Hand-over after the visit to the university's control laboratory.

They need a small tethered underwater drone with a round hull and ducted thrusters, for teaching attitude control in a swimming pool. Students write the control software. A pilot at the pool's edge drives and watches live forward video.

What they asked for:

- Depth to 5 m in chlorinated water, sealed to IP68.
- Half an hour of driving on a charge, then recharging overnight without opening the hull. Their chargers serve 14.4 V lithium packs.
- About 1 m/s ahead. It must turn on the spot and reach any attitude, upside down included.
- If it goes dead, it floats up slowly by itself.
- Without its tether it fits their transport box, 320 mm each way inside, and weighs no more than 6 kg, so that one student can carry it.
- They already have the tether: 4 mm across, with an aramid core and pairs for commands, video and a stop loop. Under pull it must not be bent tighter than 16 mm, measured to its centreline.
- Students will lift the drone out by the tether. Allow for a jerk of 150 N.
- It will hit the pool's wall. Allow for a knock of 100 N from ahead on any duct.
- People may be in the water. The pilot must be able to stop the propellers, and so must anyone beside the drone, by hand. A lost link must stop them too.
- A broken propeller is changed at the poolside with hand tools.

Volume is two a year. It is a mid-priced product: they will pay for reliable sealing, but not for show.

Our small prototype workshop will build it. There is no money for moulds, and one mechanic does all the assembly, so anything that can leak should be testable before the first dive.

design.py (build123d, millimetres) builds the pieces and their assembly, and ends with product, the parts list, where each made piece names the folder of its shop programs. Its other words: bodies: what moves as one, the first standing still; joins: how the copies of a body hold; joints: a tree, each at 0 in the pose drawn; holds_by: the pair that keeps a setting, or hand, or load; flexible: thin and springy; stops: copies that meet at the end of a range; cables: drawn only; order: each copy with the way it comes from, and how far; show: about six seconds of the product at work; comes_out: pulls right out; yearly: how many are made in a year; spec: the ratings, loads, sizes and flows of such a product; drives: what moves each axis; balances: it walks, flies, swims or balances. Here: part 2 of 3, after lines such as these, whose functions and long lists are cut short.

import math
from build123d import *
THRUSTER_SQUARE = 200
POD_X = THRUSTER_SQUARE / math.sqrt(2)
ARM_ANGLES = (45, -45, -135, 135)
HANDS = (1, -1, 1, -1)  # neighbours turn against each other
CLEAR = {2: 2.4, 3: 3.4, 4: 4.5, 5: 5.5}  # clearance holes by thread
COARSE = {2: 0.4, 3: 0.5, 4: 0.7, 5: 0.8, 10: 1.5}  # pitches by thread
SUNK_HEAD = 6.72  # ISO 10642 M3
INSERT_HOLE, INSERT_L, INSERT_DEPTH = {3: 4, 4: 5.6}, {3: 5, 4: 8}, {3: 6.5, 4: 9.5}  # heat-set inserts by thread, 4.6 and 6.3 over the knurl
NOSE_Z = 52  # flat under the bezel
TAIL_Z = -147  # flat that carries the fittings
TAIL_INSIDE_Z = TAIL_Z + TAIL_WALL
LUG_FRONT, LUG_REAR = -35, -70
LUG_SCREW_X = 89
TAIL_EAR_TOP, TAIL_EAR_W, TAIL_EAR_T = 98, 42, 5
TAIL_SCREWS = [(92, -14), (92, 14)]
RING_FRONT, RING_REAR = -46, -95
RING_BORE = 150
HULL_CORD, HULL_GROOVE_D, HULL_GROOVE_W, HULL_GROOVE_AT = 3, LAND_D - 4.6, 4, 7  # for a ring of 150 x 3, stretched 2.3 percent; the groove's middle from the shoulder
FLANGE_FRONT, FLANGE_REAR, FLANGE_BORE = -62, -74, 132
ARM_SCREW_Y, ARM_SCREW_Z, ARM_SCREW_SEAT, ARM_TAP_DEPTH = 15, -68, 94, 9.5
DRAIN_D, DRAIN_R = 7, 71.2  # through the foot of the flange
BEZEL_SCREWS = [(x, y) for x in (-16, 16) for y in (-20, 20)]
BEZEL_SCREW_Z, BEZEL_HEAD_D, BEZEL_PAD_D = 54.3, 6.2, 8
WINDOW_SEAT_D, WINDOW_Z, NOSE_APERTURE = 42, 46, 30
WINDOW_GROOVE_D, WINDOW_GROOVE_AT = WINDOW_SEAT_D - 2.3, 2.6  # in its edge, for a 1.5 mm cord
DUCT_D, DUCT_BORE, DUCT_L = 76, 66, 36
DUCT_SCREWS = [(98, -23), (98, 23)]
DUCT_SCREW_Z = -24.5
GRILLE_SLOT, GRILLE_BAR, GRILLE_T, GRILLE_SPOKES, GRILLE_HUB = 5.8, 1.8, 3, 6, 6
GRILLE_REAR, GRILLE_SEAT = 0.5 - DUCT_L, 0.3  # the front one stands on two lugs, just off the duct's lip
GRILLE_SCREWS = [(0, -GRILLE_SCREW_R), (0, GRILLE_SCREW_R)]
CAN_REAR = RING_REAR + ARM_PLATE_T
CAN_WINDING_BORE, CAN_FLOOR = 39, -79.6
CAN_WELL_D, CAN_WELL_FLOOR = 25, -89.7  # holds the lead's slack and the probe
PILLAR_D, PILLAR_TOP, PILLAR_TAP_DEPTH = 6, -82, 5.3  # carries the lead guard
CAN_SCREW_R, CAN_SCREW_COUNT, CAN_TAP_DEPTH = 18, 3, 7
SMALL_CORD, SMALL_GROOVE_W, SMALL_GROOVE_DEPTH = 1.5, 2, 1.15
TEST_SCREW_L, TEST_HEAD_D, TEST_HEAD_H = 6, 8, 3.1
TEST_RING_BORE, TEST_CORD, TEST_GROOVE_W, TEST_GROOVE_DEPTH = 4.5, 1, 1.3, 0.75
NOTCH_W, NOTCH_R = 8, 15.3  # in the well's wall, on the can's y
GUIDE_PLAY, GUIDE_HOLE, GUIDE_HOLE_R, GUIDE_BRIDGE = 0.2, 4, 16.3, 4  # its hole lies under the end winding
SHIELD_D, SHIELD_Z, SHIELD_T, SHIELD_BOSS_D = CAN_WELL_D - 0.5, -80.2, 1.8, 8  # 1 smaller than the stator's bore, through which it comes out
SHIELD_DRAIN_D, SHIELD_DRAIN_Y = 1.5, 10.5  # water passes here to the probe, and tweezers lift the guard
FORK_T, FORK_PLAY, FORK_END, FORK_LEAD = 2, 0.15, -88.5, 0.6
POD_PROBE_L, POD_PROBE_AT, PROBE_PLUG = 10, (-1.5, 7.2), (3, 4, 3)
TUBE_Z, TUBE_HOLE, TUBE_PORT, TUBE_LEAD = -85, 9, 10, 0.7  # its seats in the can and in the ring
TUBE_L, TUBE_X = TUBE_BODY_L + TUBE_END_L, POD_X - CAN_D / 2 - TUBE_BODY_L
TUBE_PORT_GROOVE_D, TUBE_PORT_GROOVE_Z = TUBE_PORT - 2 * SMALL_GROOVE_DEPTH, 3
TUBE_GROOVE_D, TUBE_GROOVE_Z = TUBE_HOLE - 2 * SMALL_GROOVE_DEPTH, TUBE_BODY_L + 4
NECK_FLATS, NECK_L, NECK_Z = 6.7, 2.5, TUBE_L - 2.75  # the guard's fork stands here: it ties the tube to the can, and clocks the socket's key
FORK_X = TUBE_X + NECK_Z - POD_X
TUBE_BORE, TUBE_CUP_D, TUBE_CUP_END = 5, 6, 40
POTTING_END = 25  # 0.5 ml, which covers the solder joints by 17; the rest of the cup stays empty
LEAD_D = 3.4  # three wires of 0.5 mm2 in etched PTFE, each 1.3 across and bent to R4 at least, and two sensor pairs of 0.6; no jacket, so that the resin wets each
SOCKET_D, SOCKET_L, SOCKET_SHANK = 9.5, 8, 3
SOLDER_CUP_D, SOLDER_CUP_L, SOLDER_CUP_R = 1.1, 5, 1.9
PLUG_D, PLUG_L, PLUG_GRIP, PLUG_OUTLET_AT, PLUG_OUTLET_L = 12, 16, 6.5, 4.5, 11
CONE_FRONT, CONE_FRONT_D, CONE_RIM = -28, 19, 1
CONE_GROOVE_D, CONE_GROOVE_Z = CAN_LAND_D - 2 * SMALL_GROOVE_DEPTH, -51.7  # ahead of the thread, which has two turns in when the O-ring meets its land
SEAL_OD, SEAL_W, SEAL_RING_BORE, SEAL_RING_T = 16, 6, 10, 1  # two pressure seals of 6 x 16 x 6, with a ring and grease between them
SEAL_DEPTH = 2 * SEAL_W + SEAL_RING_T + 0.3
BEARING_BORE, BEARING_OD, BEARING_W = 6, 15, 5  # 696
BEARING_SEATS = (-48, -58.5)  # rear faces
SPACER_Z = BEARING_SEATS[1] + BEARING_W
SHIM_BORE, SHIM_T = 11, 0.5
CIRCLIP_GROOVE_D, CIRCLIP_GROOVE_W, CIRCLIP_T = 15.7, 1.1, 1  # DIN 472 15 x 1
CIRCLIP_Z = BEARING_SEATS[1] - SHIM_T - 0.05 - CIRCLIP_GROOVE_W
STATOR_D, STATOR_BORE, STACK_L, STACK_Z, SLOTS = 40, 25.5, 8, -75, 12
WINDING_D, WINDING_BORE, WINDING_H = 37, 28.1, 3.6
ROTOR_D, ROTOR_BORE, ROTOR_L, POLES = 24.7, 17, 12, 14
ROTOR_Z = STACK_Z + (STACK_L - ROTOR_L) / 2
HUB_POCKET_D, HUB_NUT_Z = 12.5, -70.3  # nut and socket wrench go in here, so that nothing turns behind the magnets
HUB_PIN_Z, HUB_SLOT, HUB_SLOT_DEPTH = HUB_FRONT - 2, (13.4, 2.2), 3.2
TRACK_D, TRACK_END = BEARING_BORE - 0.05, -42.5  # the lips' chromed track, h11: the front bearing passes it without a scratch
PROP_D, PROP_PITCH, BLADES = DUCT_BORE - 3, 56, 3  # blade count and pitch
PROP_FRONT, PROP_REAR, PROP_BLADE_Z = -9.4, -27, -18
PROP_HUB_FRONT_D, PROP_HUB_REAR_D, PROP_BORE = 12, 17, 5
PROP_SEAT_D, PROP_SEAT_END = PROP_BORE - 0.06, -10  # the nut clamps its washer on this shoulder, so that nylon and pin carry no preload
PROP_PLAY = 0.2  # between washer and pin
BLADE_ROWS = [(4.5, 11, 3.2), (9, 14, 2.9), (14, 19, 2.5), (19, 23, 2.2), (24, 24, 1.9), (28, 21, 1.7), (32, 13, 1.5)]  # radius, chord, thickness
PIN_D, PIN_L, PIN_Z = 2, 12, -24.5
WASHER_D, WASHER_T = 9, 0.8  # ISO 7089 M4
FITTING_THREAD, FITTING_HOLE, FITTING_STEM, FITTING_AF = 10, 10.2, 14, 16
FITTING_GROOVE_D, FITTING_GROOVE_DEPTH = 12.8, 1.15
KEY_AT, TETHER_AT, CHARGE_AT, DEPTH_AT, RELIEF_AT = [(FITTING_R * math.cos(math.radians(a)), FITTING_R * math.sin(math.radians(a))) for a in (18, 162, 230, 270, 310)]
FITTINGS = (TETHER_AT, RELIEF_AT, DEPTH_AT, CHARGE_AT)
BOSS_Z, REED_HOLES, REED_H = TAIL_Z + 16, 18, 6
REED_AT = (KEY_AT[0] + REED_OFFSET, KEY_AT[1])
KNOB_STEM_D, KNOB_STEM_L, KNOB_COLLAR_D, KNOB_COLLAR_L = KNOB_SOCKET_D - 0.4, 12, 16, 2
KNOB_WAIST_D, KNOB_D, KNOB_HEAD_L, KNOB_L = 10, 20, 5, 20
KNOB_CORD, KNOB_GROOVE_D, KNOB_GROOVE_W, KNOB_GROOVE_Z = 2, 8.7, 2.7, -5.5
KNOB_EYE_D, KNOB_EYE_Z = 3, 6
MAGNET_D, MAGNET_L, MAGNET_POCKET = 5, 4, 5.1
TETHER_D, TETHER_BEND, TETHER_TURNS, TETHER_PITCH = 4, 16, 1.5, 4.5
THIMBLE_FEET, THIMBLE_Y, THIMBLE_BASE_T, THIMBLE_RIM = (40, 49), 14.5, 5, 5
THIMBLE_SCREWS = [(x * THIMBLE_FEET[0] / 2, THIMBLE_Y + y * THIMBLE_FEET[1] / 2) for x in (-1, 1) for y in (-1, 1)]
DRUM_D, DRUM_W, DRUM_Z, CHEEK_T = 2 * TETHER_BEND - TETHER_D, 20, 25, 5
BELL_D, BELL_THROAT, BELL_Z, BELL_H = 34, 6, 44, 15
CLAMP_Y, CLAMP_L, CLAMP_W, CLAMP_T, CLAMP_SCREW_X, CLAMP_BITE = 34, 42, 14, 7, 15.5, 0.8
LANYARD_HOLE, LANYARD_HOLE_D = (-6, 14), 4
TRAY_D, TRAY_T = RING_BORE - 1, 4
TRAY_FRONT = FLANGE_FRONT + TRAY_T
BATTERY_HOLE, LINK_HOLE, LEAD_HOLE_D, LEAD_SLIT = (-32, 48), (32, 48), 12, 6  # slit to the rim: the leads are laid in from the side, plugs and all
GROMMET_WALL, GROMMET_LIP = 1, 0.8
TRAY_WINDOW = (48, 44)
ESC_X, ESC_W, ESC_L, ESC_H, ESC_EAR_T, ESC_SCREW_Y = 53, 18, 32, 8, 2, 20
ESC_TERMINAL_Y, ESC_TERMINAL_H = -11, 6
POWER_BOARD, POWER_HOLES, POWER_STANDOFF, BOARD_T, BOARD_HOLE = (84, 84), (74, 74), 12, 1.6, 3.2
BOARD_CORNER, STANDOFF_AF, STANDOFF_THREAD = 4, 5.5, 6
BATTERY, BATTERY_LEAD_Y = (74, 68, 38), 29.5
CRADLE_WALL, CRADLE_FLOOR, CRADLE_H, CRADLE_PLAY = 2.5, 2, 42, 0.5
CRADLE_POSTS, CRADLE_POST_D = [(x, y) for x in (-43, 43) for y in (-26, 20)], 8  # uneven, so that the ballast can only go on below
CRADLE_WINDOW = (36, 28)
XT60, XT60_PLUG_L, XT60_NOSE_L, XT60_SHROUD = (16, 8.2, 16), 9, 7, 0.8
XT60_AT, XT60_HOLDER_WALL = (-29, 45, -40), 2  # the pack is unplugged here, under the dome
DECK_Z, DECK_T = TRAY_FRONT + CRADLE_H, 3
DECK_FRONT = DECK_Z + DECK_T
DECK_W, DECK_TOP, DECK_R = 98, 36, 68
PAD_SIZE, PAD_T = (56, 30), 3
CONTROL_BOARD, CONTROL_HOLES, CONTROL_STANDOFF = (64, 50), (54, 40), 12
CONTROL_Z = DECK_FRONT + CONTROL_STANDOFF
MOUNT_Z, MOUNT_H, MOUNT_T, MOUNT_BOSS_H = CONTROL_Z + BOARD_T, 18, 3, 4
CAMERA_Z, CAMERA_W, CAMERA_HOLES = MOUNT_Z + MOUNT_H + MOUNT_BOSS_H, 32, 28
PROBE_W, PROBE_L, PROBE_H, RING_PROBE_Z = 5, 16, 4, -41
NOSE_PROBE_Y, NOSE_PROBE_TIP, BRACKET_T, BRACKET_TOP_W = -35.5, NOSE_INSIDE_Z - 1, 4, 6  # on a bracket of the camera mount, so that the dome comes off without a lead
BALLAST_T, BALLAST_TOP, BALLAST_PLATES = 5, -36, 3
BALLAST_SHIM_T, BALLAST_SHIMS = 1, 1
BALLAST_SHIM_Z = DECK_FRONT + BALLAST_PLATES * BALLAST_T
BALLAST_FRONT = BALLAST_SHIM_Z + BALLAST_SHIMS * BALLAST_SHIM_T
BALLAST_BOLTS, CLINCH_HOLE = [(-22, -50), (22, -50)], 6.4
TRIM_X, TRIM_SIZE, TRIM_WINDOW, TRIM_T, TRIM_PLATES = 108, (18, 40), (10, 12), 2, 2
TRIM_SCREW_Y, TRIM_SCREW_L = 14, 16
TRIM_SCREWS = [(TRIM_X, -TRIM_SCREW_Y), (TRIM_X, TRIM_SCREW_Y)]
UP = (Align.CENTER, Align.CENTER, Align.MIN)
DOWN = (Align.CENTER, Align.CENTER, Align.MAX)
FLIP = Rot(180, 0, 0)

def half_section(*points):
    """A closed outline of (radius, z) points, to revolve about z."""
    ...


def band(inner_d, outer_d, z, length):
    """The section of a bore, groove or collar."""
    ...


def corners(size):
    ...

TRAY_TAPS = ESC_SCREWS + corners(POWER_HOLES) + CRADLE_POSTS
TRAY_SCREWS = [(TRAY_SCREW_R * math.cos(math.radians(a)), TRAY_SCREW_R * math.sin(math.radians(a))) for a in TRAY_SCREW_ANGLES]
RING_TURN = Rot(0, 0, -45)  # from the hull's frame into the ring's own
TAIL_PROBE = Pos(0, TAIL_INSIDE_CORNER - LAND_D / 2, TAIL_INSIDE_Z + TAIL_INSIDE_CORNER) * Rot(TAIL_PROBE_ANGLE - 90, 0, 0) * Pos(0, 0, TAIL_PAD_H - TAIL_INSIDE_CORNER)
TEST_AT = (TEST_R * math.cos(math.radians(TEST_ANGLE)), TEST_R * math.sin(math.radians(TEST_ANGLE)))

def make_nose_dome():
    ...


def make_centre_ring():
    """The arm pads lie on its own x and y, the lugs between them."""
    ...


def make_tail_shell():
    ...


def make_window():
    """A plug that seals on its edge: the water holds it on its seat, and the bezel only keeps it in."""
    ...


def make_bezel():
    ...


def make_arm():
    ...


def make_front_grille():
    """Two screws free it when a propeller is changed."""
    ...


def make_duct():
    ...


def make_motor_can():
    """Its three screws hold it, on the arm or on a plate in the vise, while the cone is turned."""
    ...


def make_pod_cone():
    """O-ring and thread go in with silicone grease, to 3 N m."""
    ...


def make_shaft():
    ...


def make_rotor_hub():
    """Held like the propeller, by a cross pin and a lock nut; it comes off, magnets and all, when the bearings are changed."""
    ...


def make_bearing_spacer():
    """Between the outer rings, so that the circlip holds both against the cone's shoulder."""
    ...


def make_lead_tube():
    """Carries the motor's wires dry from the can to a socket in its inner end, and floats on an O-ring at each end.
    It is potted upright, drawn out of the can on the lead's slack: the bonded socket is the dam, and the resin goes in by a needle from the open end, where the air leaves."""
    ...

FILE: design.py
def make_lead_guide():
    """Takes the wires from the end winding straight down into the well. They are bonded in its hole with the stator, so that no pull reaches the winding."""
    with BuildPart() as guide:
        with BuildSketch(Plane.XY.offset(CAN_FLOOR)):
            SlotCenterPoint((0, CAN_WELL_D / 2), (0, NOTCH_R), NOTCH_W - 2 * GUIDE_PLAY)
            Circle(CAN_WELL_D / 2, mode=Mode.SUBTRACT)
            with Locations((0, GUIDE_HOLE_R)):
                Circle(GUIDE_HOLE / 2, mode=Mode.SUBTRACT)
        extrude(amount=CAN_WELL_FLOOR - CAN_FLOOR)
        with BuildSketch(Plane.YZ):  # the way out to the well
            with Locations((GUIDE_HOLE_R, CAN_FLOOR - GUIDE_BRIDGE)):
                Rectangle(GUIDE_HOLE_R, GUIDE_HOLE_R, align=(Align.MAX, Align.MAX))
        extrude(amount=GUIDE_HOLE / 2, both=True, mode=Mode.SUBTRACT)
    return guide.part


def make_lead_guard():
    """Roofs the can's well and carries the probe under it. Its fork stands in the lead tube's neck, backed by the well's wall, and takes the pull when a pod is drawn off."""
    gap = NECK_FLATS / 2 + FORK_PLAY
    with BuildPart() as guard:
        with BuildSketch(Plane.YZ.offset(FORK_X)):
            with BuildLine():
                Polyline((gap, SHIELD_Z), (gap, FORK_END + FORK_LEAD), (gap + FORK_LEAD, FORK_END), (SHIELD_D / 2, FORK_END), (SHIELD_D / 2, SHIELD_Z), close=True)
            make_face()
            mirror(about=Plane.YZ)
        extrude(amount=FORK_T / 2, both=True)
        revolve(band(0, SHIELD_D, FORK_END, SHIELD_Z - FORK_END), Axis.Z, mode=Mode.INTERSECT)
        with Locations((0, 0, SHIELD_Z)):
            Cylinder(SHIELD_D / 2, SHIELD_T, align=UP)
            Cylinder(SHIELD_BOSS_D / 2, SHIELD_Z - PILLAR_TOP, align=DOWN)
        with Locations((0, 0, SHIELD_Z + SHIELD_T)):
            CounterSinkHole(CLEAR[3] / 2, SUNK_HEAD / 2, SHIELD_Z + SHIELD_T - PILLAR_TOP, 90)
            with GridLocations(0, 2 * SHIELD_DRAIN_Y, 1, 2):
                Hole(SHIELD_DRAIN_D / 2, SHIELD_T)
    return guard.part


def make_propeller(hand):
    """hand: 1 for a right-hand screw, -1 for its mirror image."""
    with BuildPart(mode=Mode.PRIVATE) as blade:
        for radius, chord, thickness in BLADE_ROWS:
            with BuildSketch(Plane.YZ.offset(radius)):
                with Locations((0, PROP_BLADE_Z)):
                    Ellipse(chord / 2, thickness / 2, rotation=hand * math.degrees(math.atan(PROP_PITCH / (2 * math.pi * radius))))
        loft()
        Cylinder(PROP_D / 2, DUCT_L, align=DOWN, rotation=(0, 0, 180), mode=Mode.INTERSECT)
    with BuildPart() as propeller:
        revolve(half_section((0, PROP_FRONT), (PROP_HUB_FRONT_D / 2, PROP_FRONT), (PROP_HUB_FRONT_D / 2 + 1, PROP_FRONT - 3), (PROP_HUB_REAR_D / 2, PROP_REAR), (0, PROP_REAR)), Axis.Z)
        with PolarLocations(0, BLADES, 60):
            add(blade.part)
        with Locations((0, 0, PROP_FRONT)):
            CounterBoreHole(PROP_BORE / 2, WASHER_D / 2 + 0.1, PROP_FRONT - PROP_SEAT_END + PROP_PLAY)  # centres the washer
        with BuildSketch(Plane.YZ):  # slot for the drive pin
            with Locations((0, PROP_REAR)):
                SlotOverall(2 * (PIN_Z - PROP_REAR) + PIN_D, PIN_D + 0.2, rotation=90)
        extrude(amount=PIN_L / 2 + 0.4, both=True, mode=Mode.SUBTRACT)
    return propeller.part


def make_right_hand_propeller():
    return make_propeller(1)


def make_left_hand_propeller():
    return make_propeller(-1)


# ---------------------------------------------------------------- Equipment


def make_tray():
    with BuildPart() as tray:
        with BuildSketch():
            Circle(TRAY_D / 2)
            RectangleRounded(*TRAY_WINDOW, 8, mode=Mode.SUBTRACT)
            for x, y in (BATTERY_HOLE, LINK_HOLE):
                with Locations(Location((x, y), math.degrees(math.atan2(y, x)))):
                    Circle(LEAD_HOLE_D / 2, mode=Mode.SUBTRACT)
                    Rectangle(TRAY_D / 2, LEAD_SLIT, align=(Align.MIN, Align.CENTER), mode=Mode.SUBTRACT)
            with Locations((0, -TRAY_D / 2)):  # drain
                SlotOverall(TRAY_D - 2 * DRAIN_R + DRAIN_D + 2, DRAIN_D + 2, rotation=90, mode=Mode.SUBTRACT)
            with Locations(*TRAY_SCREWS):
                Circle(CLEAR[3] / 2, mode=Mode.SUBTRACT)
            with Locations(*TRAY_TAPS):  # M3
                Circle(1.5, mode=Mode.SUBTRACT)
        extrude(amount=TRAY_T)
    return tray.part


def make_battery_cradle():
    inside = (BATTERY[0] + 2 * CRADLE_PLAY, BATTERY[1] + 2 * CRADLE_PLAY)
    with BuildPart() as cradle:
        with BuildSketch():
            RectangleRounded(inside[0] + 2 * CRADLE_WALL, inside[1] + 2 * CRADLE_WALL, CRADLE_WALL)
            with Locations(*CRADLE_POSTS):
                Circle(CRADLE_POST_D / 2)
        extrude(amount=CRADLE_H)
        with Locations((0, 0, CRADLE_FLOOR)):
            Box(*inside, CRADLE_H, align=UP, mode=Mode.SUBTRACT)
        with BuildSketch(Plane.XZ):  # finger windows
            with Locations((0, CRADLE_H)):
                RectangleRounded(CRADLE_WINDOW[0], 2 * CRADLE_WINDOW[1], 8)
        extrude(amount=inside[1], both=True, mode=Mode.SUBTRACT)
        with Locations((-inside[0] / 2, BATTERY_LEAD_Y, CRADLE_H)):  # notch for the pack's leads
            Box(4 * CRADLE_WALL, 9, 28, align=DOWN, mode=Mode.SUBTRACT)
        x, y, z = XT60_AT
        with Locations((x, y + XT60[1] / 2, z - TRAY_FRONT - XT60_HOLDER_WALL)):  # holder for the pack's socket, open above, with a ledge to push against
            channel = (Align.CENTER, Align.MAX, Align.MIN)
            Box(XT60[0] + 2 * XT60_HOLDER_WALL, y + XT60[1] / 2 - inside[1] / 2, XT60[2], align=channel)
            Box(XT60[0] - 3, XT60[1], XT60[2], align=channel, mode=Mode.SUBTRACT)
            with Locations((0, 0, XT60_HOLDER_WALL)):
                Box(XT60[0] + 0.3, XT60[1], XT60[2], align=channel, mode=Mode.SUBTRACT)
        with Locations(*corners(POWER_HOLES)):  # room for the standoffs' studs
            Cylinder(2.2, CRADLE_FLOOR + 1, align=UP, mode=Mode.SUBTRACT)
        with Locations(*CRADLE_POSTS):
            Hole(CLEAR[3] / 2)
    return cradle.part


def deck_outline(top, hole=CLEAR[5]):
    """Deck and ballast follow the dome below."""
    with BuildSketch(mode=Mode.PRIVATE) as outline:
        Circle(DECK_R)
        with Locations((0, top)):
            Rectangle(DECK_W, 2 * DECK_R, align=(Align.CENTER, Align.MAX), mode=Mode.INTERSECT)
        fillet(outline.vertices(), 4)
        with Locations(*BALLAST_BOLTS):
            Circle(hole / 2, mode=Mode.SUBTRACT)
    return outline.sketch


def make_deck():
    with BuildPart() as deck:
        extrude(deck_outline(DECK_TOP, CLINCH_HOLE), amount=DECK_T)
        with Locations(*CRADLE_POSTS):
            Hole(CLEAR[3] / 2)
        with Locations(FLIP), Locations(*corners(CONTROL_HOLES)):  # flush heads over the battery
            CounterSinkHole(CLEAR[3] / 2, SUNK_HEAD / 2, DECK_T, 90)
    return deck.part


def make_ballast_plate():
    with BuildPart() as plate:
        extrude(deck_outline(BALLAST_TOP), amount=BALLAST_T)
    return plate.part


def make_ballast_shim():
    with BuildPart() as shim:
        extrude(deck_outline(BALLAST_TOP), amount=BALLAST_SHIM_T)
    return shim.part


def make_trim_plate():
    """Its window lets the arm's well flood."""
    with BuildPart() as plate:
        with BuildSketch():
            RectangleRounded(*TRIM_SIZE, 3)
            RectangleRounded(*TRIM_WINDOW, 2, mode=Mode.SUBTRACT)
            with GridLocations(0, 2 * TRIM_SCREW_Y, 1, 2):
                Circle(CLEAR[4] / 2, mode=Mode.SUBTRACT)
        extrude(amount=TRIM_T)
    return plate.part


def make_battery_pad():
    with BuildPart() as pad:
        with BuildSketch():
            RectangleRounded(*PAD_SIZE, 4)
        extrude(amount=PAD_T)
    return pad.part


def make_camera_mount():
    with BuildPart() as mount:
        with Locations(*corners(CONTROL_HOLES)):
            Cylinder(3.5, MOUNT_H, align=UP)
        with BuildSketch(Plane.XY.offset(MOUNT_H)):
            RectangleRounded(CAMERA_W + 3, CAMERA_W + 3, 3)
            for side in (-1, 1):
                SlotCenterToCenter(math.hypot(*CONTROL_HOLES), 7, rotation=side * math.degrees(math.atan2(CONTROL_HOLES[1], CONTROL_HOLES[0])))
            Circle(10, mode=Mode.SUBTRACT)
        extrude(amount=-MOUNT_T)
        edge, low, tip = -CAMERA_W / 2 - 1, NOSE_PROBE_Y - PROBE_W / 2, NOSE_PROBE_TIP - MOUNT_Z - 1
        with BuildSketch(Plane.YZ.offset(-PROBE_H / 2)):  # bracket for the nose's leak probe
            with BuildLine():
                Polyline((edge, MOUNT_H - MOUNT_T), (low, MOUNT_H - MOUNT_T), (low, tip), (low + BRACKET_TOP_W, tip), (edge, MOUNT_H), close=True)
            make_face()
        extrude(amount=-BRACKET_T)
        with Locations((0, 0, MOUNT_H)), GridLocations(CAMERA_HOLES, CAMERA_HOLES, 2, 2):
            Cylinder(2.8, MOUNT_BOSS_H, align=UP)
            Hole(0.9)
        with Locations(*corners(CONTROL_HOLES)):
            Hole(CLEAR[3] / 2)
    return mount.part


def make_board(size, holes):
    with BuildPart() as board:
        with BuildSketch():
            RectangleRounded(*size, BOARD_CORNER)
            with Locations(*corners(holes)):
                Circle(BOARD_HOLE / 2, mode=Mode.SUBTRACT)
        extrude(amount=BOARD_T)
    return board.part


def make_power_board():
    return make_board(POWER_BOARD, POWER_HOLES)


def make_control_board():
    return make_board(CONTROL_BOARD, CONTROL_HOLES)


def make_magnet_key():
    """Pushed home, it stays by its O-ring's friction and its magnet closes the reed switch through the wall; one pull on knob or lanyard stops all power."""
    stem, collar, waist, head, neck = KNOB_STEM_D / 2, KNOB_COLLAR_D / 2, KNOB_WAIST_D / 2, KNOB_D / 2, KNOB_L - KNOB_HEAD_L
    with BuildPart() as key:
        revolve(half_section((0, KNOB_L), (head - 1, KNOB_L), (head, KNOB_L - 1), (head, neck + 0.5), (head - 0.5, neck), (waist, neck), (waist, KNOB_COLLAR_L), (collar, KNOB_COLLAR_L), (collar, 0),
                             (stem, 0), (stem, 1 - KNOB_STEM_L), (stem - 1, -KNOB_STEM_L), (0, -KNOB_STEM_L)), Axis.Z)
        revolve(band(KNOB_GROOVE_D, KNOB_D, KNOB_GROOVE_Z - KNOB_GROOVE_W / 2, KNOB_GROOVE_W), Axis.Z, mode=Mode.SUBTRACT)
        with Locations((0, 0, -KNOB_STEM_L)):
            Cylinder(MAGNET_POCKET / 2, MAGNET_L, align=UP, mode=Mode.SUBTRACT)
        with Locations(Location((0, 0, KNOB_EYE_Z), (90, 0, 0))):
            Cylinder(KNOB_EYE_D / 2, KNOB_D, mode=Mode.SUBTRACT)
    return key.part


def make_tether_thimble():
    """The tether comes in through the bell, which keeps its bend in any direction and meets the floor first, and goes one and a half times round the drum.
    At a friction of 0.3 the clamp is left a seventeenth of the pull, and the penetrator, beyond a slack loop, none."""
    flare = BELL_THROAT / 2 + TETHER_BEND - math.sqrt(TETHER_BEND**2 - BELL_H**2)
    low, high = THIMBLE_Y - THIMBLE_FEET[1] / 2, THIMBLE_Y + THIMBLE_FEET[1] / 2
    with BuildPart() as thimble:
        with BuildSketch(Plane.YZ) as cheek:
            with BuildLine():
                Polyline((low - 4, 0), (high, 0), (CLAMP_Y, DRUM_Z - CLAMP_W / 2), (CLAMP_Y, DRUM_Z + CLAMP_W / 2 + 2), (-low, BELL_Z + 6), (low, BELL_Z + 6), close=True)
            make_face()
            fillet(cheek.vertices().filter_by_position(Axis.Y, DRUM_Z, BELL_Z + BELL_H), 3)
        extrude(amount=DRUM_W / 2 + CHEEK_T, both=True)
        Box(DRUM_W, 4 * CLAMP_Y, BELL_Z + BELL_H, align=UP, mode=Mode.SUBTRACT)
        with BuildSketch():
            with Locations((0, THIMBLE_Y)):
                RectangleRounded(THIMBLE_FEET[0] + 2 * THIMBLE_RIM, THIMBLE_FEET[1] + 2 * THIMBLE_RIM, THIMBLE_RIM)
            with Locations(*THIMBLE_SCREWS):
                Circle(CLEAR[4] / 2, mode=Mode.SUBTRACT)
        extrude(amount=THIMBLE_BASE_T)
        with Locations((0, TETHER_BEND, DRUM_Z)):
            Cylinder(DRUM_D / 2, DRUM_W, rotation=(0, 90, 0))
        with BuildSketch(Plane.XZ) as bell:
            with BuildLine():
                Polyline((flare, BELL_Z + BELL_H), (BELL_D / 2, BELL_Z + BELL_H), (BELL_D / 2, BELL_Z), (BELL_THROAT / 2, BELL_Z))
                TangentArc((BELL_THROAT / 2, BELL_Z), (flare, BELL_Z + BELL_H), tangent=(0, 1))
            make_face()
            fillet(bell.vertices(), 1.5)
        revolve(axis=Axis.Z)
        with Locations(Plane.XZ.offset(-CLAMP_Y)), Locations((-CLAMP_SCREW_X, DRUM_Z), (CLAMP_SCREW_X, DRUM_Z)):  # bosses with M4 inserts
            Cylinder(CLAMP_L / 2 - CLAMP_SCREW_X - 0.1, INSERT_DEPTH[4] + 2, align=UP)
            Cylinder(INSERT_HOLE[4] / 2, INSERT_DEPTH[4], align=UP, mode=Mode.SUBTRACT)
        with Locations((0, *LANYARD_HOLE)):
            Cylinder(LANYARD_HOLE_D / 2, CLAMP_L, rotation=(0, 90, 0), mode=Mode.SUBTRACT)
    return thimble.part


def make_tether_clamp():
    """Screwed down on the cheeks, its tongue squeezes both turns of the tether against the drum; its y runs along the hull."""
    reach, axis = DRUM_D / 2 + TETHER_D - CLAMP_BITE, TETHER_BEND - CLAMP_Y
    with BuildPart() as clamp:
        with BuildSketch():
            RectangleRounded(CLAMP_L, CLAMP_W, 3)
            with GridLocations(2 * CLAMP_SCREW_X, 0, 2, 1):
                Circle(CLEAR[4] / 2, mode=Mode.SUBTRACT)
        extrude(amount=CLAMP_T)
        with BuildSketch(Plane.YZ) as tongue:
            Rectangle(CLAMP_W, TETHER_D, align=(Align.CENTER, Align.MAX))
            with Locations((0, axis)):
                Circle(reach, mode=Mode.SUBTRACT)
                Rectangle(reach, reach, align=(Align.MAX, Align.MIN), mode=Mode.SUBTRACT)
            fillet(tongue.vertices().filter_by_position(Axis.Y, -TETHER_D, -0.1).filter_by(lambda v: abs(v.X) > 1), 0.5)
        extrude(amount=DRUM_W / 2 - 0.5, both=True)
    return clamp.part


# ---------------------------------------------------------------- Bought parts


def make_cap_screw(d, length):
    """ISO 4762."""
    head, socket = {3: (5.5, 2.5), 4: (7, 3), 5: (8.5, 4)}[d]
    with BuildPart() as screw:
        revolve(half_section((0, d), (head / 2 - d / 10, d), (head / 2, 0.9 * d), (head / 2, 0), (d / 2, 0), (d / 2, d / 8 - length), (0.375 * d, -length), (0, -length)), Axis.Z)
        with BuildSketch(Plane.XY.offset(d)):
            RegularPolygon(socket / 2, 6, major_radius=False)
        extrude(amount=-0.55 * d, mode=Mode.SUBTRACT)
    return screw.part


def make_countersunk_screw(d, length):
    """ISO 10642."""
    with BuildPart() as screw:
        revolve(half_section((0, 0), (1.12 * d, 0), (d / 2, -0.62 * d), (d / 2, d / 10 - length), (0.4 * d, -length), (0, -length)), Axis.Z)
        with BuildSketch():
            RegularPolygon(d / 3, 6, major_radius=False)
        extrude(amount=-0.44 * d, mode=Mode.SUBTRACT)
    return screw.part


def make_button_screw(d, length):
    """ISO 7380."""
    with BuildPart() as screw:
        with BuildSketch(Plane.XZ):
            with BuildLine():
                Polyline((0.38 * d, 0.55 * d), (0, 0.55 * d), (0, -length), (0.38 * d, -length), (d / 2, 0.12 * d - length), (d / 2, 0), (0.95 * d, 0), (0.95 * d, d / 12))
                RadiusArc((0.38 * d, 0.55 * d), (0.95 * d, d / 12), d)
            make_face()
        revolve(axis=Axis.Z)
        with BuildSketch(Plane.XY.offset(0.55 * d)):
            RegularPolygon(d / 3, 6, major_radius=False)
        extrude(amount=-0.35 * d, mode=Mode.SUBTRACT)
    return screw.part


def make_clinch_nut():
    """M5."""
    with BuildPart() as nut:
        Cylinder(4.35, 2, align=UP)
        Cylinder(CLINCH_HOLE / 2, 0.9, align=DOWN)
        Hole(2.5)
    return nut.part


def make_sealing_screw():
    """M4, pan head, with a groove for an O-ring under it."""
    head, groove = TEST_HEAD_D / 2, TEST_RING_BORE + TEST_CORD
    with BuildPart() as screw:
        revolve(half_section((0, TEST_HEAD_H), (head - 1, TEST_HEAD_H), (head, TEST_HEAD_H - 1), (head, 0), (2, 0), (2, 0.5 - TEST_SCREW_L), (1.5, -TEST_SCREW_L), (0, -TEST_SCREW_L)), Axis.Z)
        revolve(band(groove - TEST_GROOVE_W, groove + TEST_GROOVE_W, 0, TEST_GROOVE_DEPTH), Axis.Z, mode=Mode.SUBTRACT)
        with BuildSketch(Plane.XY.offset(TEST_HEAD_H)):
            RegularPolygon(1.25, 6, major_radius=False)
        extrude(amount=-1.8, mode=Mode.SUBTRACT)
    return screw.part


def make_tapping_screw(d, length):
    with BuildPart() as screw:
        revolve(half_section((0, 0.83 * d), (0.63 * d, 0.83 * d), (0.95 * d, 0.48 * d), (0.95 * d, 0), (d / 2, 0), (d / 2, 0.8 * d - length), (0.1 * d, -length), (0, -length)), Axis.Z)
    return screw.part


def make_nut(d, flats, height, collar=0):
    """With a collar it is a nylon-insert nut."""
    with BuildPart() as nut:
        with BuildSketch():
            RegularPolygon(flats / 2, 6, major_radius=False)
        extrude(amount=height)
        if collar:
            with Locations((0, 0, height)):
                Cone(0.47 * flats, 0.4 * flats, collar, align=UP)
        Hole(d / 2)
    return nut.part


def make_sleeve(bore, outside, length, align=UP):
    """Washers, shims, bearing rings, and heat-set inserts as they sit in their holes."""
    with BuildPart() as sleeve:
        Cylinder(outside / 2, length, align=align)
        Hole(bore / 2)
    return sleeve.part


def make_rod(d, length):
    """Pins and magnets."""
    with BuildPart() as rod:
        Cylinder(d / 2, length, align=UP)
        chamfer(rod.edges().filter_by(GeomType.CIRCLE), 0.2)
    return rod.part


def make_o_ring(bore, cord):
    with BuildPart() as ring:
        Torus((bore + cord) / 2, cord / 2)
    return ring.part


def make_standoff(length, stud):
    """Tapped at its top; at its foot a stud, or tapped too."""
    with BuildPart() as standoff:
        with BuildSketch():
            RegularPolygon(STANDOFF_AF / 2, 6, major_radius=False)
        extrude(amount=length)
        Cylinder(1.5, STANDOFF_THREAD, align=DOWN if stud else UP, mode=Mode.ADD if stud else Mode.SUBTRACT)
        with Locations((0, 0, length)):
            Cylinder(1.5, STANDOFF_THREAD, align=DOWN, mode=Mode.SUBTRACT)
    return standoff.part


def make_stator():
    with BuildPart() as stack:
        revolve(band(STATOR_BORE, STATOR_D, STACK_Z, STACK_L), Axis.Z)
        with Locations((0, 0, STACK_Z)), PolarLocations(STATOR_BORE / 2, SLOTS):
            Box(2.4, 1.2, STACK_L, align=UP, mode=Mode.SUBTRACT)
    return stack.part


def make_windings():
    with BuildPart() as windings:
        for z in (STACK_Z - WINDING_H, STACK_Z + STACK_L):
            revolve(band(WINDING_BORE, WINDING_D, z, WINDING_H), Axis.Z)
        ends = windings.edges().filter_by(GeomType.CIRCLE).group_by(Axis.Z)
        chamfer(ends[0] + ends[-1], 1)
        for z in (STACK_Z - WINDING_H, STACK_Z + STACK_L + WINDING_H):
            with Locations((0, 0, z)), PolarLocations((WINDING_D + WINDING_BORE) / 4, SLOTS):
                Box(7, 0.8, 1.5 * WINDING_H, mode=Mode.SUBTRACT)  # between the coils
    return windings.part


def make_magnet_rotor():
    with BuildPart() as rotor:
        revolve(band(ROTOR_BORE, ROTOR_D, ROTOR_Z, ROTOR_L), Axis.Z)
        with Locations((0, 0, ROTOR_Z)), PolarLocations(ROTOR_D / 2, POLES):
            Box(4, 0.5, ROTOR_L, align=UP, mode=Mode.SUBTRACT)  # between the magnets
    return rotor.part


def make_lip_seal():
    """The short, stiff lip of a pressure seal and its spring face the water at +z; a dust lip stands behind it."""
    r, outer = TRACK_D / 2, SEAL_OD / 2
    with BuildPart() as seal:
        revolve(half_section((outer - 0.4, 0), (outer, 0.7), (outer, SEAL_W - 0.7), (outer - 0.4, SEAL_W), (outer - 1.4, SEAL_W), (outer - 1.4, 2), (r + 2.1, 2), (r + 1.8, 2.8), (r + 2.4, 3.5),
                             (r + 2, 4.4), (r + 1.2, 4.6), (r, 3.4), (r + 0.8, 1.4), (r, 0.3), (r + 0.3, 0)), Axis.Z)
    return seal.part


def make_circlip():
    with BuildPart() as clip:
        with BuildSketch():
            Circle(CIRCLIP_GROOVE_D / 2)
            with Locations((0, -0.4)):
                Circle(CIRCLIP_GROOVE_D / 2 - 1.6, mode=Mode.SUBTRACT)
            with Locations((-3.4, -4.8), (3.4, -4.8)):
                Circle(1.6)
                Circle(0.85, mode=Mode.SUBTRACT)
            Rectangle(3.4, CIRCLIP_GROOVE_D, align=(Align.CENTER, Align.MAX), mode=Mode.SUBTRACT)
        extrude(amount=CIRCLIP_T)
    return clip.part


def make_fitting(cap_d, cap_l, bore=0):
    """An M10 bulkhead fitting: its hexagon seats on z = 0 over an O-ring, its stem points to -z."""
    with BuildPart() as fitting:
        with BuildSketch():
            RegularPolygon(FITTING_AF / 2, 6, major_radius=False)
        extrude(amount=6)
        revolve(half_section((0, 6 + cap_l), (cap_d / 2 - 1, 6 + cap_l), (cap_d / 2, 5 + cap_l), (cap_d / 2, 6), (0, 6)), Axis.Z)
        Cylinder(FITTING_THREAD / 2, FITTING_STEM, align=DOWN)
        revolve(band(FITTING_GROOVE_D - SMALL_GROOVE_W, FITTING_GROOVE_D + SMALL_GROOVE_W, 0, FITTING_GROOVE_DEPTH), Axis.Z, mode=Mode.SUBTRACT)
        if bore:
            Hole(bore / 2)
    return fitting.part


def make_grommet():
    """Split, so that it goes round a lead that lies in the tray."""
    bore, groove, lip = LEAD_HOLE_D / 2 - GROMMET_WALL, LEAD_HOLE_D / 2, LEAD_HOLE_D / 2 + GROMMET_LIP
    with BuildPart() as grommet:
        revolve(half_section((bore, -GROMMET_WALL), (lip, -GROMMET_WALL), (lip, 0), (groove, 0), (groove, TRAY_T), (lip, TRAY_T), (lip, TRAY_T + GROMMET_WALL), (bore, TRAY_T + GROMMET_WALL)), Axis.Z)
    return grommet.part


def solder_cups():
    with BuildSketch(Plane.XY.offset(SOCKET_SHANK), mode=Mode.PRIVATE) as cups:
        Circle(SOLDER_CUP_D / 2)
        with PolarLocations(SOLDER_CUP_R, 6):
            Circle(SOLDER_CUP_D / 2)
    return cups.sketch

def make_potting():
    """As it sets round solder joints and wires."""
    with BuildPart() as potting:
        revolve(band(0, TUBE_CUP_D, SOCKET_SHANK, POTTING_END - SOCKET_SHANK), Axis.Z)
        with Locations((0, 0, SOCKET_SHANK + SOLDER_CUP_L)):
            Cylinder(LEAD_D / 2, POTTING_END, align=UP, mode=Mode.SUBTRACT)
        extrude(solder_cups(), amount=SOLDER_CUP_L, dir=(0, 0, 1), mode=Mode.SUBTRACT)
    return potting.part


def make_pod_socket():
    """Its shank and solder cups stand in the lead tube at +z; the flat on its head is the key."""
    with BuildPart() as socket:
        Cylinder(SOCKET_D / 2, SOCKET_L, align=DOWN)
        chamfer(socket.edges().sort_by(Axis.Z)[0], 0.5)
        with Locations((0, SOCKET_D / 2, 0)):
            Box(SOCKET_D, 2, SOCKET_L, align=DOWN, mode=Mode.SUBTRACT)
        Cylinder(TUBE_CUP_D / 2 - 0.05, SOCKET_SHANK, align=UP)
        extrude(solder_cups(), amount=SOLDER_CUP_L, dir=(0, 0, 1))
    return socket.part


def make_pod_plug():
    """Angled: it lies as the socket does, and its lead leaves toward +x."""
    mouth = PLUG_GRIP - SOCKET_L
    with BuildPart() as plug:
        with Locations((0, 0, mouth)):
            Cylinder(PLUG_D / 2, PLUG_L, align=DOWN)
        fillet(plug.edges().sort_by(Axis.Z)[0], 1)
        with Locations(Location((0, 0, mouth - PLUG_L + PLUG_OUTLET_AT), (0, 90, 0))):
            Cylinder(3.2, PLUG_OUTLET_L, align=UP)
        with BuildSketch(Plane.XY.offset(mouth)):
            Circle(SOCKET_D / 2)
            with Locations((0, SOCKET_D / 2)):
                Rectangle(SOCKET_D, 2, mode=Mode.SUBTRACT)
        extrude(amount=-PLUG_GRIP, mode=Mode.SUBTRACT)
    return plug.part


def xt60_outline(inset=0):
    """The two bevels are its key."""
    with BuildSketch(mode=Mode.PRIVATE) as outline:
        Rectangle(XT60[0] - 2 * inset, XT60[1] - 2 * inset)
        chamfer(outline.vertices().group_by(Axis.X)[-1], 2.5 - inset / 2)
    return outline.sketch


def make_battery_socket():
    with BuildPart() as socket:
        extrude(xt60_outline(), amount=XT60[2])
        extrude(Pos(0, 0, XT60[2]) * xt60_outline(XT60_SHROUD), amount=-XT60_NOSE_L, mode=Mode.SUBTRACT)
    return socket.part


def make_battery_plug():
    with BuildPart() as plug:
        extrude(xt60_outline(), amount=XT60_PLUG_L)
        extrude(xt60_outline(XT60_SHROUD - 0.02), amount=-XT60_NOSE_L)
    return plug.part


def make_reed_switch():
    with BuildPart() as switch:
        with BuildSketch():
            RectangleRounded(14, REED_HOLES + 8, 2)
        extrude(amount=3)
        Box(14, 10, REED_H, align=UP)
        with GridLocations(0, REED_HOLES, 1, 2):
            Hole(1.6)
    return switch.part


def make_leak_probe(length):
    with BuildPart() as probe:
        Box(PROBE_W, length, PROBE_H, align=UP)
    return probe.part


def make_probe_plug():
    with BuildPart() as plug:
        Box(*PROBE_PLUG, align=(Align.MIN, Align.CENTER, Align.CENTER))
    return plug.part


def make_motor_controller():
    """In an aluminium case, whose base hands its heat to the tray."""
    with BuildPart() as controller:
        with BuildSketch():
            RectangleRounded(ESC_W, ESC_L, 2)
        extrude(amount=ESC_H)
        with BuildSketch():
            SlotCenterToCenter(2 * ESC_SCREW_Y, 7, rotation=90)
        extrude(amount=ESC_EAR_T)
        with Locations((0, ESC_TERMINAL_Y, ESC_H)):  # push-in terminals for the pod plug's lead: three phases and the thermistor
            Box(11, 7, ESC_TERMINAL_H, align=UP)
        with GridLocations(0, 2 * ESC_SCREW_Y, 1, 2):
            Hole(CLEAR[3] / 2)
    return controller.part


def make_battery():
    """Eight 18650 cells in two layers, in shrink wrap, with the protection board at one end."""
    width, length, height = BATTERY
    with BuildPart() as battery:
        with BuildSketch(Plane.XZ):
            with Locations((0, height / 2)):
                Rectangle(width - height / 2, height - 5)
                Rectangle(width - 5, height / 2 + 1)
                with GridLocations((width - height / 2) / 3, height / 2 - 0.1, 4, 2):
                    Circle(height / 4 + 0.05)
        extrude(amount=length / 2, both=True)
    return battery.part


def make_camera():
    with BuildPart() as camera:
        with BuildSketch():
            RectangleRounded(CAMERA_W, CAMERA_W, 2)
            with GridLocations(CAMERA_HOLES, CAMERA_HOLES, 2, 2):
                Circle(CLEAR[2] / 2, mode=Mode.SUBTRACT)
        extrude(amount=BOARD_T)
        Box(16, 16, 7, align=UP)  # lens holder
        revolve(half_section((0, 7), (6, 7), (6, 17), (7.5, 17), (7.5, 22), (5.5, 22), (4.5, 21), (0, 21.5)), Axis.Z)  # M12 lens
        Box(7, 4, 4, align=DOWN)  # socket
    return camera.part


# ---------------------------------------------------------------- Places

HULL = Pos(0, 0, THRUSTER_SQUARE / 2 + DUCT_D / 2) * Rot(90, 0, 0)  # the nose points to -y
ARMS = [HULL * Rot(0, 0, angle) for angle in ARM_ANGLES]
PODS = [arm * Pos(POD_X, 0, 0) for arm in ARMS]
TUBES = [arm * Pos(TUBE_X, 0, TUBE_Z) * Rot(0, 90, 0) for arm in ARMS]
LUGS = [HULL * Rot(0, 0, angle - 45) * Pos(LUG_SCREW_X, 0, 0) for angle in ARM_ANGLES]
TRAY_BACK = HULL * Pos(0, 0, FLANGE_FRONT) * Rot(0, 180, 0)
SIDES = [TRAY_BACK * Rot(0, 0, 225 - angle) for angle in ARM_ANGLES]  # one to each arm's controller
POWER = TRAY_BACK * Pos(0, 0, POWER_STANDOFF)
CONTROL = HULL * Pos(0, 0, CONTROL_Z)
THIMBLE = HULL * Pos(0, 0, TAIL_Z) * Rot(0, 180, 0)
CLAMP = THIMBLE * Pos(0, CLAMP_Y, DRUM_Z) * Rot(-90, 0, 0)
LOW_SIDES = [-math.copysign(1, math.cos(math.radians(angle))) for angle in ARM_ANGLES]  # of each pod, along its y
POD_PROBES = [pod * Pos(POD_PROBE_AT[0], side * POD_PROBE_AT[1], SHIELD_Z - PROBE_H) for pod, side in zip(PODS, LOW_SIDES)]
HULL_PROBES = [HULL * TAIL_PROBE, HULL * Pos(0, 0.05 - RING_BORE / 2, RING_PROBE_Z) * Rot(-90, 0, 0),
               HULL * Pos(-PROBE_H / 2, NOSE_PROBE_Y, NOSE_PROBE_TIP - PROBE_L / 2) * Rot(0, 90, 0) * Rot(0, 0, -90)]  # tail, ring, nose
TEST_PORTS = [pod * Pos(*TEST_AT, CAN_REAR) * FLIP for pod in PODS]
LOWER_ARMS = [arm for arm, angle in zip(ARMS, ARM_ANGLES) if angle < 0]


def on_tail(point):
    return HULL * Pos(*point, TAIL_Z) * FLIP


if __name__ == "__main__":
    arm, duct, can, cone, shaft, hub, tube = make_arm(), make_duct(), make_motor_can(), make_pod_cone(), make_shaft(), make_rotor_hub(), make_lead_tube()
    right_propeller, left_propeller, spacer, guard = make_right_hand_propeller(), make_left_hand_propeller(), make_bearing_spacer(), make_lead_guard()
    ballast, ballast_shim, trim_plate, grille = make_ballast_plate(), make_ballast_shim(), make_trim_plate(), make_front_grille()
    socket, plug, potting, guide, grommet = make_pod_socket(), make_pod_plug(), make_potting(), make_lead_guide(), make_grommet()
    probe, pod_probe, probe_plug = make_leak_probe(PROBE_L), make_leak_probe(POD_PROBE_L), make_probe_plug()
    test_screw, test_ring = make_sealing_screw(), make_o_ring(TEST_RING_BORE, TEST_CORD)
    seal_ring, port_ring = make_sleeve(SEAL_RING_BORE, SEAL_OD - 0.05, SEAL_RING_T), make_o_ring(7.5, SMALL_CORD)
    stator, windings, rotor, controller = make_stator(), make_windings(), make_magnet_rotor(), make_motor_controller()
    inner_ring, outer_ring = make_sleeve(BEARING_BORE, 8.9, BEARING_W), make_sleeve(9.4, BEARING_OD, BEARING_W)
    lip_seal, circlip, shim = make_lip_seal(), make_circlip(), make_sleeve(SHIM_BORE, BEARING_OD - 0.05, SHIM_T)
    pin, washer, lock_nut = make_rod(PIN_D, PIN_L), make_sleeve(4.3, WASHER_D, WASHER_T), make_nut(4, 7, 3.2, 1.8)
    hull_ring, pod_ring, tube_ring, fitting_ring = make_o_ring(HULL_GROOVE_D, HULL_CORD), make_o_ring(39, SMALL_CORD), make_o_ring(6.5, SMALL_CORD), make_o_ring(11.2, SMALL_CORD)
    insert_m3, insert_m4 = (make_sleeve(d, INSERT_HOLE[d], INSERT_L[d], DOWN) for d in (3, 4))
    m3x6, m3x10, m3x25, m3x50 = (make_cap_screw(3, length) for length in (6, 10, 25, 50))
    m4x12, m4x16, m4x20, m4x30 = (make_cap_screw(4, length) for length in (12, 16, 20, 30))
    sunk_m3x8, sunk_m3x10, button_m3x8 = make_countersunk_screw(3, 8), make_countersunk_screw(3, 10), make_button_screw(3, 8)
    m5x30, tapping_22, tapping_29 = make_cap_screw(5, 30), make_tapping_screw(2.2, 6.5), make_tapping_screw(2.9, 9.5)
    nut_m5, nut_m10 = make_clinch_nut(), make_nut(FITTING_THREAD, FITTING_AF, 5)
    power_standoff, control_standoff = make_standoff(POWER_STANDOFF, True), make_standoff(CONTROL_STANDOFF, False)
    can_screws = PolarLocations(CAN_SCREW_R, CAN_SCREW_COUNT).local_locations
    assembly = Compound(children=[
        HULL * RING_TURN.inverse() * make_centre_ring(),  # Centre ring-1
        HULL * make_nose_dome(),  # Nose dome-1
        HULL * make_tail_shell(),  # Tail shell-1
        *[HULL * Pos(0, 0, z) * hull_ring for z in (RING_FRONT + HULL_GROOVE_AT, RING_REAR - HULL_GROOVE_AT)],  # Hull O-ring
        *[lug * Pos(0, 0, RING_FRONT) * FLIP * insert_m4 for lug in LUGS],  # Dome insert
        *[lug * Pos(0, 0, LUG_REAR) * FLIP * m4x30 for lug in LUGS],  # Dome screw
        *[place * Pos(x, y, RING_REAR) * FLIP * insert_m4 for place in ARMS for x, y in TAIL_SCREWS],  # Tail insert
        *[place * Pos(x, y, RING_REAR - TAIL_EAR_T) * FLIP * washer for place in ARMS for x, y in TAIL_SCREWS],  # Tail washer
        *[place * Pos(x, y, RING_REAR - TAIL_EAR_T - WASHER_T) * FLIP * m4x12 for place in ARMS for x, y in TAIL_SCREWS],  # Tail screw
        HULL * Pos(0, 0, WINDOW_Z + WINDOW_GROOVE_AT) * make_o_ring(39, SMALL_CORD),  # Window O-ring-1
        HULL * Pos(0, 0, WINDOW_Z) * make_window(),  # Window-1
        HULL * make_bezel(),  # Bezel-1
        *[HULL * Pos(x, y, NOSE_Z) * insert_m3 for x, y in BEZEL_SCREWS],  # Bezel insert
        *[HULL * Pos(x, y, BEZEL_SCREW_Z) * button_m3x8 for x, y in BEZEL_SCREWS],  # Bezel screw
        *[place * arm for place in ARMS],  # Arm
        *[place * Pos(ARM_SCREW_SEAT, side * ARM_SCREW_Y, ARM_SCREW_Z) * Rot(0, 90, 0) * washer for place in ARMS for side in (-1, 1)],  # Arm washer
        *[place * Pos(ARM_SCREW_SEAT + WASHER_T, side * ARM_SCREW_Y, ARM_SCREW_Z) * Rot(0, 90, 0) * m4x20 for place in ARMS for side in (-1, 1)],  # Arm screw
        *[place * duct for place in ARMS],  # Duct
        *[place * Pos(x, y, RING_FRONT) * insert_m4 for place in ARMS for x, y in DUCT_SCREWS],  # Duct insert
        *[place * Pos(x, y, DUCT_SCREW_Z) * m4x30 for place in ARMS for x, y in DUCT_SCREWS],  # Duct screw
        *[pod * Pos(x, y, GRILLE_SEAT) * insert_m3 for pod in PODS for x, y in GRILLE_SCREWS],  # Grille insert
        *[pod * Pos(0, 0, GRILLE_SEAT) * grille for pod in PODS],  # Front grille
        *[pod * Pos(x, y, GRILLE_SEAT + GRILLE_T) * sunk_m3x8 for pod in PODS for x, y in GRILLE_SCREWS],  # Grille screw
        *[place * tube for place in TUBES],  # Lead tube
        *[place * Pos(0, 0, TUBE_GROOVE_Z) * tube_ring for place in TUBES],  # Tube O-ring
        *[place * Pos(0, 0, TUBE_PORT_GROOVE_Z) * port_ring for place in TUBES],  # Port O-ring
        *[place * potting for place in TUBES],  # Potting
        *[place * socket for place in TUBES],  # Pod socket
        *[place * plug for place in TUBES],  # Pod plug
        *[pod * guide for pod in PODS],  # Lead guide
        *[pod * guard for pod in PODS],  # Lead guard
        *[pod * Pos(0, 0, SHIELD_Z + SHIELD_T) * sunk_m3x8 for pod in PODS],  # Guard screw
        *[pod * can for pod in PODS],  # Motor can
        *[pod * Pos(0, 0, RING_REAR) * FLIP * spot * sunk_m3x10 for pod in PODS for spot in can_screws],  # Can screw
        *[place * test_screw for place in TEST_PORTS],  # Test screw
        *[place * Pos(0, 0, TEST_GROOVE_DEPTH / 2) * test_ring for place in TEST_PORTS],  # Test O-ring
        *[pod * stator for pod in PODS],  # Motor stator
        *[pod * windings for pod in PODS],  # Motor windings
        *[pod * rotor for pod in PODS],  # Motor rotor
        *[pod * hub for pod in PODS],  # Rotor hub
        *[pod * Pos(-PIN_L / 2, 0, HUB_PIN_Z) * Rot(0, 90, 0) * pin for pod in PODS],  # Hub pin
        *[pod * Pos(0, 0, HUB_NUT_Z) * FLIP * washer for pod in PODS],  # Hub washer
        *[pod * Pos(0, 0, HUB_NUT_Z - WASHER_T) * FLIP * lock_nut for pod in PODS],  # Hub nut
        *[pod * cone for pod in PODS],  # Pod cone
        *[pod * Pos(0, 0, CONE_GROOVE_Z) * pod_ring for pod in PODS],  # Pod O-ring
        *[pod * Pos(0, 0, CONE_FRONT - SEAL_DEPTH + n * (SEAL_W + SEAL_RING_T)) * lip_seal for pod in PODS for n in range(2)],  # Lip seal
        *[pod * Pos(0, 0, CONE_FRONT - SEAL_DEPTH + SEAL_W) * seal_ring for pod in PODS],  # Seal ring
        *[pod * Pos(0, 0, z) * inner_ring for pod in PODS for z in BEARING_SEATS],  # Bearing inner ring
        *[pod * Pos(0, 0, z) * outer_ring for pod in PODS for z in BEARING_SEATS],  # Bearing outer ring
        *[pod * Pos(0, 0, SPACER_Z) * spacer for pod in PODS],  # Bearing spacer
        *[pod * Pos(0, 0, BEARING_SEATS[1] - SHIM_T) * shim for pod in PODS],  # Support ring
        *[pod * Pos(0, 0, CIRCLIP_Z + 0.05) * circlip for pod in PODS],  # Circlip
        *[pod * shaft for pod in PODS],  # Shaft
        *[pod * Pos(-PIN_L / 2, 0, PIN_Z) * Rot(0, 90, 0) * pin for pod in PODS],  # Drive pin
        *[pod * right_propeller for pod, hand in zip(PODS, HANDS) if hand > 0],  # Right-hand propeller
        *[pod * left_propeller for pod, hand in zip(PODS, HANDS) if hand < 0],  # Left-hand propeller
        *[pod * Pos(0, 0, PROP_SEAT_END) * washer for pod in PODS],  # Propeller washer
        *[pod * Pos(0, 0, PROP_SEAT_END + WASHER_T) * lock_nut for pod in PODS],  # Propeller nut
        HULL * Pos(0, 0, FLANGE_FRONT) * make_tray(),  # Tray-1
        HULL * Pos(*BATTERY_HOLE, FLANGE_FRONT) * grommet,  # Battery grommet-1
        HULL * Pos(*LINK_HOLE, FLANGE_FRONT) * grommet,  # Link grommet-1
        *[HULL * Pos(x, y, TRAY_FRONT) * m3x10 for x, y in TRAY_SCREWS],  # Tray screw
        *[side * Pos(ESC_X, 0, 0) * controller for side in SIDES],  # Motor controller
        *[side * Pos(ESC_X, end * ESC_SCREW_Y, ESC_EAR_T) * m3x6 for side in SIDES for end in (-1, 1)],  # Controller screw
        *[TRAY_BACK * Pos(x, y, 0) * power_standoff for x, y in corners(POWER_HOLES)],  # Power standoff
        POWER * make_power_board(),  # Power board-1
        *[POWER * Pos(x, y, BOARD_T) * m3x6 for x, y in corners(POWER_HOLES)],  # Power board screw
        HULL * Pos(0, 0, TRAY_FRONT) * make_battery_cradle(),  # Battery cradle-1
        HULL * Pos(0, 0, TRAY_FRONT + CRADLE_FLOOR) * make_battery(),  # Battery-1
        HULL * Pos(*XT60_AT) * make_battery_socket(),  # Battery socket-1
        HULL * Pos(*XT60_AT) * Pos(0, 0, XT60[2]) * make_battery_plug(),  # Battery plug-1
        HULL * Pos(0, 0, DECK_Z - PAD_T) * make_battery_pad(),  # Battery pad-1
        HULL * Pos(0, 0, DECK_Z) * make_deck(),  # Deck-1
        *[HULL * Pos(x, y, DECK_FRONT) * m3x50 for x, y in CRADLE_POSTS],  # Deck screw
        *[HULL * Pos(0, 0, DECK_FRONT + k * BALLAST_T) * ballast for k in range(BALLAST_PLATES)],  # Ballast plate
        *[HULL * Pos(0, 0, BALLAST_SHIM_Z + k * BALLAST_SHIM_T) * ballast_shim for k in range(BALLAST_SHIMS)],  # Ballast shim
        *[HULL * Pos(x, y, BALLAST_FRONT) * m5x30 for x, y in BALLAST_BOLTS],  # Ballast screw
        *[HULL * Pos(x, y, DECK_Z) * FLIP * nut_m5 for x, y in BALLAST_BOLTS],  # Ballast nut
        *[place * Pos(x, y, RING_REAR) * FLIP * insert_m4 for place in ARMS for x, y in TRIM_SCREWS],  # Trim insert
        *[place * Pos(TRIM_X, 0, RING_REAR - k * TRIM_T) * FLIP * trim_plate for place in LOWER_ARMS for k in range(TRIM_PLATES)],  # Trim plate
        *[place * Pos(x, y, RING_REAR - TRIM_PLATES * TRIM_T) * FLIP * m4x16 for place in LOWER_ARMS for x, y in TRIM_SCREWS],  # Trim screw
        *[HULL * Pos(x, y, DECK_FRONT) * control_standoff for x, y in corners(CONTROL_HOLES)],  # Control standoff
        *[HULL * Pos(x, y, DECK_Z) * FLIP * sunk_m3x8 for x, y in corners(CONTROL_HOLES)],  # Standoff screw
        CONTROL * make_control_board(),  # Control board-1
        HULL * Pos(0, 0, MOUNT_Z) * make_camera_mount(),  # Camera mount-1
        *[HULL * Pos(x, y, MOUNT_Z + MOUNT_H) * m3x25 for x, y in corners(CONTROL_HOLES)],  # Mount screw
        HULL * Pos(0, 0, CAMERA_Z) * make_camera(),  # Camera-1
        *[HULL * Pos(x, y, CAMERA_Z + BOARD_T) * tapping_22 for x, y in corners((CAMERA_HOLES, CAMERA_HOLES))],  # Camera screw
        *[place * probe for place in HULL_PROBES],  # Leak probe
        *[place * Rot(0, 0, 90) * pod_probe for place in POD_PROBES],  # Pod probe
        *[place * Pos(POD_PROBE_L / 2, 0, PROBE_H / 2) * probe_plug for place in POD_PROBES],  # Probe plug
        on_tail(TETHER_AT) * make_fitting(12, 9, TETHER_D),  # Tether penetrator-1
        on_tail(RELIEF_AT) * make_fitting(15, 12),  # Relief valve-1
        on_tail(DEPTH_AT) * make_fitting(10, 3),  # Depth sensor-1
        on_tail(CHARGE_AT) * make_fitting(15, 14),  # Charging socket-1
        *[on_tail(point) * Pos(0, 0, FITTING_GROOVE_DEPTH / 2) * fitting_ring for point in FITTINGS],  # Fitting O-ring
        *[HULL * Pos(*point, TAIL_INSIDE_Z) * nut_m10 for point in FITTINGS],  # Fitting nut
        on_tail(KEY_AT) * make_magnet_key(),  # Magnet key-1
        on_tail(KEY_AT) * Pos(0, 0, KNOB_GROOVE_Z) * make_o_ring(8.5, KNOB_CORD),  # Key O-ring-1
        on_tail(KEY_AT) * Pos(0, 0, -KNOB_STEM_L) * make_rod(MAGNET_D, MAGNET_L),  # Key magnet-1
        HULL * Pos(*REED_AT, BOSS_Z) * make_reed_switch(),  # Reed switch-1
        *[HULL * Pos(*REED_AT, BOSS_Z) * Pos(0, end * REED_HOLES / 2, 3) * tapping_29 for end in (-1, 1)],  # Reed screw
        THIMBLE * make_tether_thimble(),  # Tether thimble-1
        *[on_tail(point) * insert_m4 for point in THIMBLE_SCREWS],  # Thimble insert
        *[on_tail(point) * Pos(0, 0, THIMBLE_BASE_T) * washer for point in THIMBLE_SCREWS],  # Thimble washer
        *[on_tail(point) * Pos(0, 0, THIMBLE_BASE_T + WASHER_T) * m4x12 for point in THIMBLE_SCREWS],  # Thimble screw
        CLAMP * make_tether_clamp(),  # Tether clamp-1
        *[CLAMP * Pos(side * CLAMP_SCREW_X, 0, 0) * insert_m4 for side in (-1, 1)],  # Clamp insert
        *[CLAMP * Pos(side * CLAMP_SCREW_X, 0, CLAMP_T) * washer for side in (-1, 1)],  # Clamp washer
        *[CLAMP * Pos(side * CLAMP_SCREW_X, 0, CLAMP_T + WASHER_T) * m4x16 for side in (-1, 1)],  # Clamp screw
    ])


# ---------------------------------------------------------------- The product


def at(place, x=0, y=0, z=0):
    return [round(v, 3) for v in (place * Pos(x, y, z)).position]


def way(place, x, y, z):
    return [round(v, 4) for v in ((place * Pos(x, y, z)).position - place.position).normalized()]


def copies(name, count, group=0):
    """The copies of a piece in one group of that many."""
    return [f"{name}-{group * count + n + 1}" for n in range(count)]


def put(names, direction, travel):
    return {"put": [names] if isinstance(names, str) else names, "from": direction, "travel": travel}


def made(folder, material, finish, **more):
    return {"folder": folder, "material": material, "finish": finish, **more}


def thread(male, d, start, end, pitch=None):
    return {"male": male, "d": d, "pitch": pitch or COARSE[d], "from": start, "to": end}


def stainless(name):
    return {"bought": name, "material": "stainless steel 316", "finish": "stainless steel"}


def insert():
    return {"bought": "brass heat-set insert M4 x 8, knurled 6.3, for a 5.6 hole", "material": "brass", "finish": "brass", "grams": 1, "threads": [thread(False, 4, [0, 0, 0], [0, 0, -INSERT_L[4]])]}


def standoff(length, stud):
    return {"bought": f"brass board pillar M3 x {length}, {'stud and tapped end' if stud else 'both ends tapped'}", "material": "brass", "finish": "brass", "grams": 2.8 if stud else 2,
            "threads": [thread(stud, 3, [0, 0, 0], [0, 0, -STANDOFF_THREAD if stud else STANDOFF_THREAD]), thread(False, 3, [0, 0, length], [0, 0, length - STANDOFF_THREAD])]}


def fitting(name, finish, grams, material="aluminium, anodised"):
    return {"bought": name, "material": material, "finish": finish, "grams": grams, "threads": [thread(True, FITTING_THREAD, [0, 0, 0], [0, 0, -FITTING_STEM])]}


def cable(d, finish, *stations):
    """A station is a place, a point in it and the cable's direction there."""
    return {"d": d, "finish": finish, "through": [["hull", at(place, *point), way(place, *direction)] for place, point, direction in stations]}


def arch(place, start, end, top):
    """Stations of a lead that rises at start, crosses over at the height top and comes down at end."""
    across = Vector(end[0] - start[0], end[1] - start[1], 0)
    middle = Vector(start[0], start[1], top) + across / 2
    spring = top - across.length / 2
    rise = [(place, (*start[:2], spring), (0, 0, 1))] if spring > start[2] + 1 else []
    fall = [(place, (*end[:2], spring), (0, 0, -1))] if spring > end[2] + 1 else []
    return [(place, start, (0, 0, 1)), *rise, (place, tuple(middle), tuple(across)), *fall, (place, end, (0, 0, -1))]


AHEAD, ASTERN, ABOVE, BELOW = way(HULL, 0, 0, 1), way(HULL, 0, 0, -1), way(HULL, 0, 1, 0), way(HULL, 0, -1, 0)
OUTWARD, INWARD = ([way(arm, side, 0, 0) for arm in ARMS] for side in (1, -1))
PROPELLERS = [f"{'Right' if hand > 0 else 'Left'}-hand propeller-{k // 2 + 1}" for k, hand in enumerate(HANDS)]
ORANGE, MOTOR = "#f2490f paint", "frameless torque motor 40 x 8, bore 17, 0.1 N m, 2.7 A, sensorless, with winding thermistor"
POD_PROBE = "leak probe with sponge tip, self-adhesive, with keyed 2-pole socket and plug of 1.25 pitch"
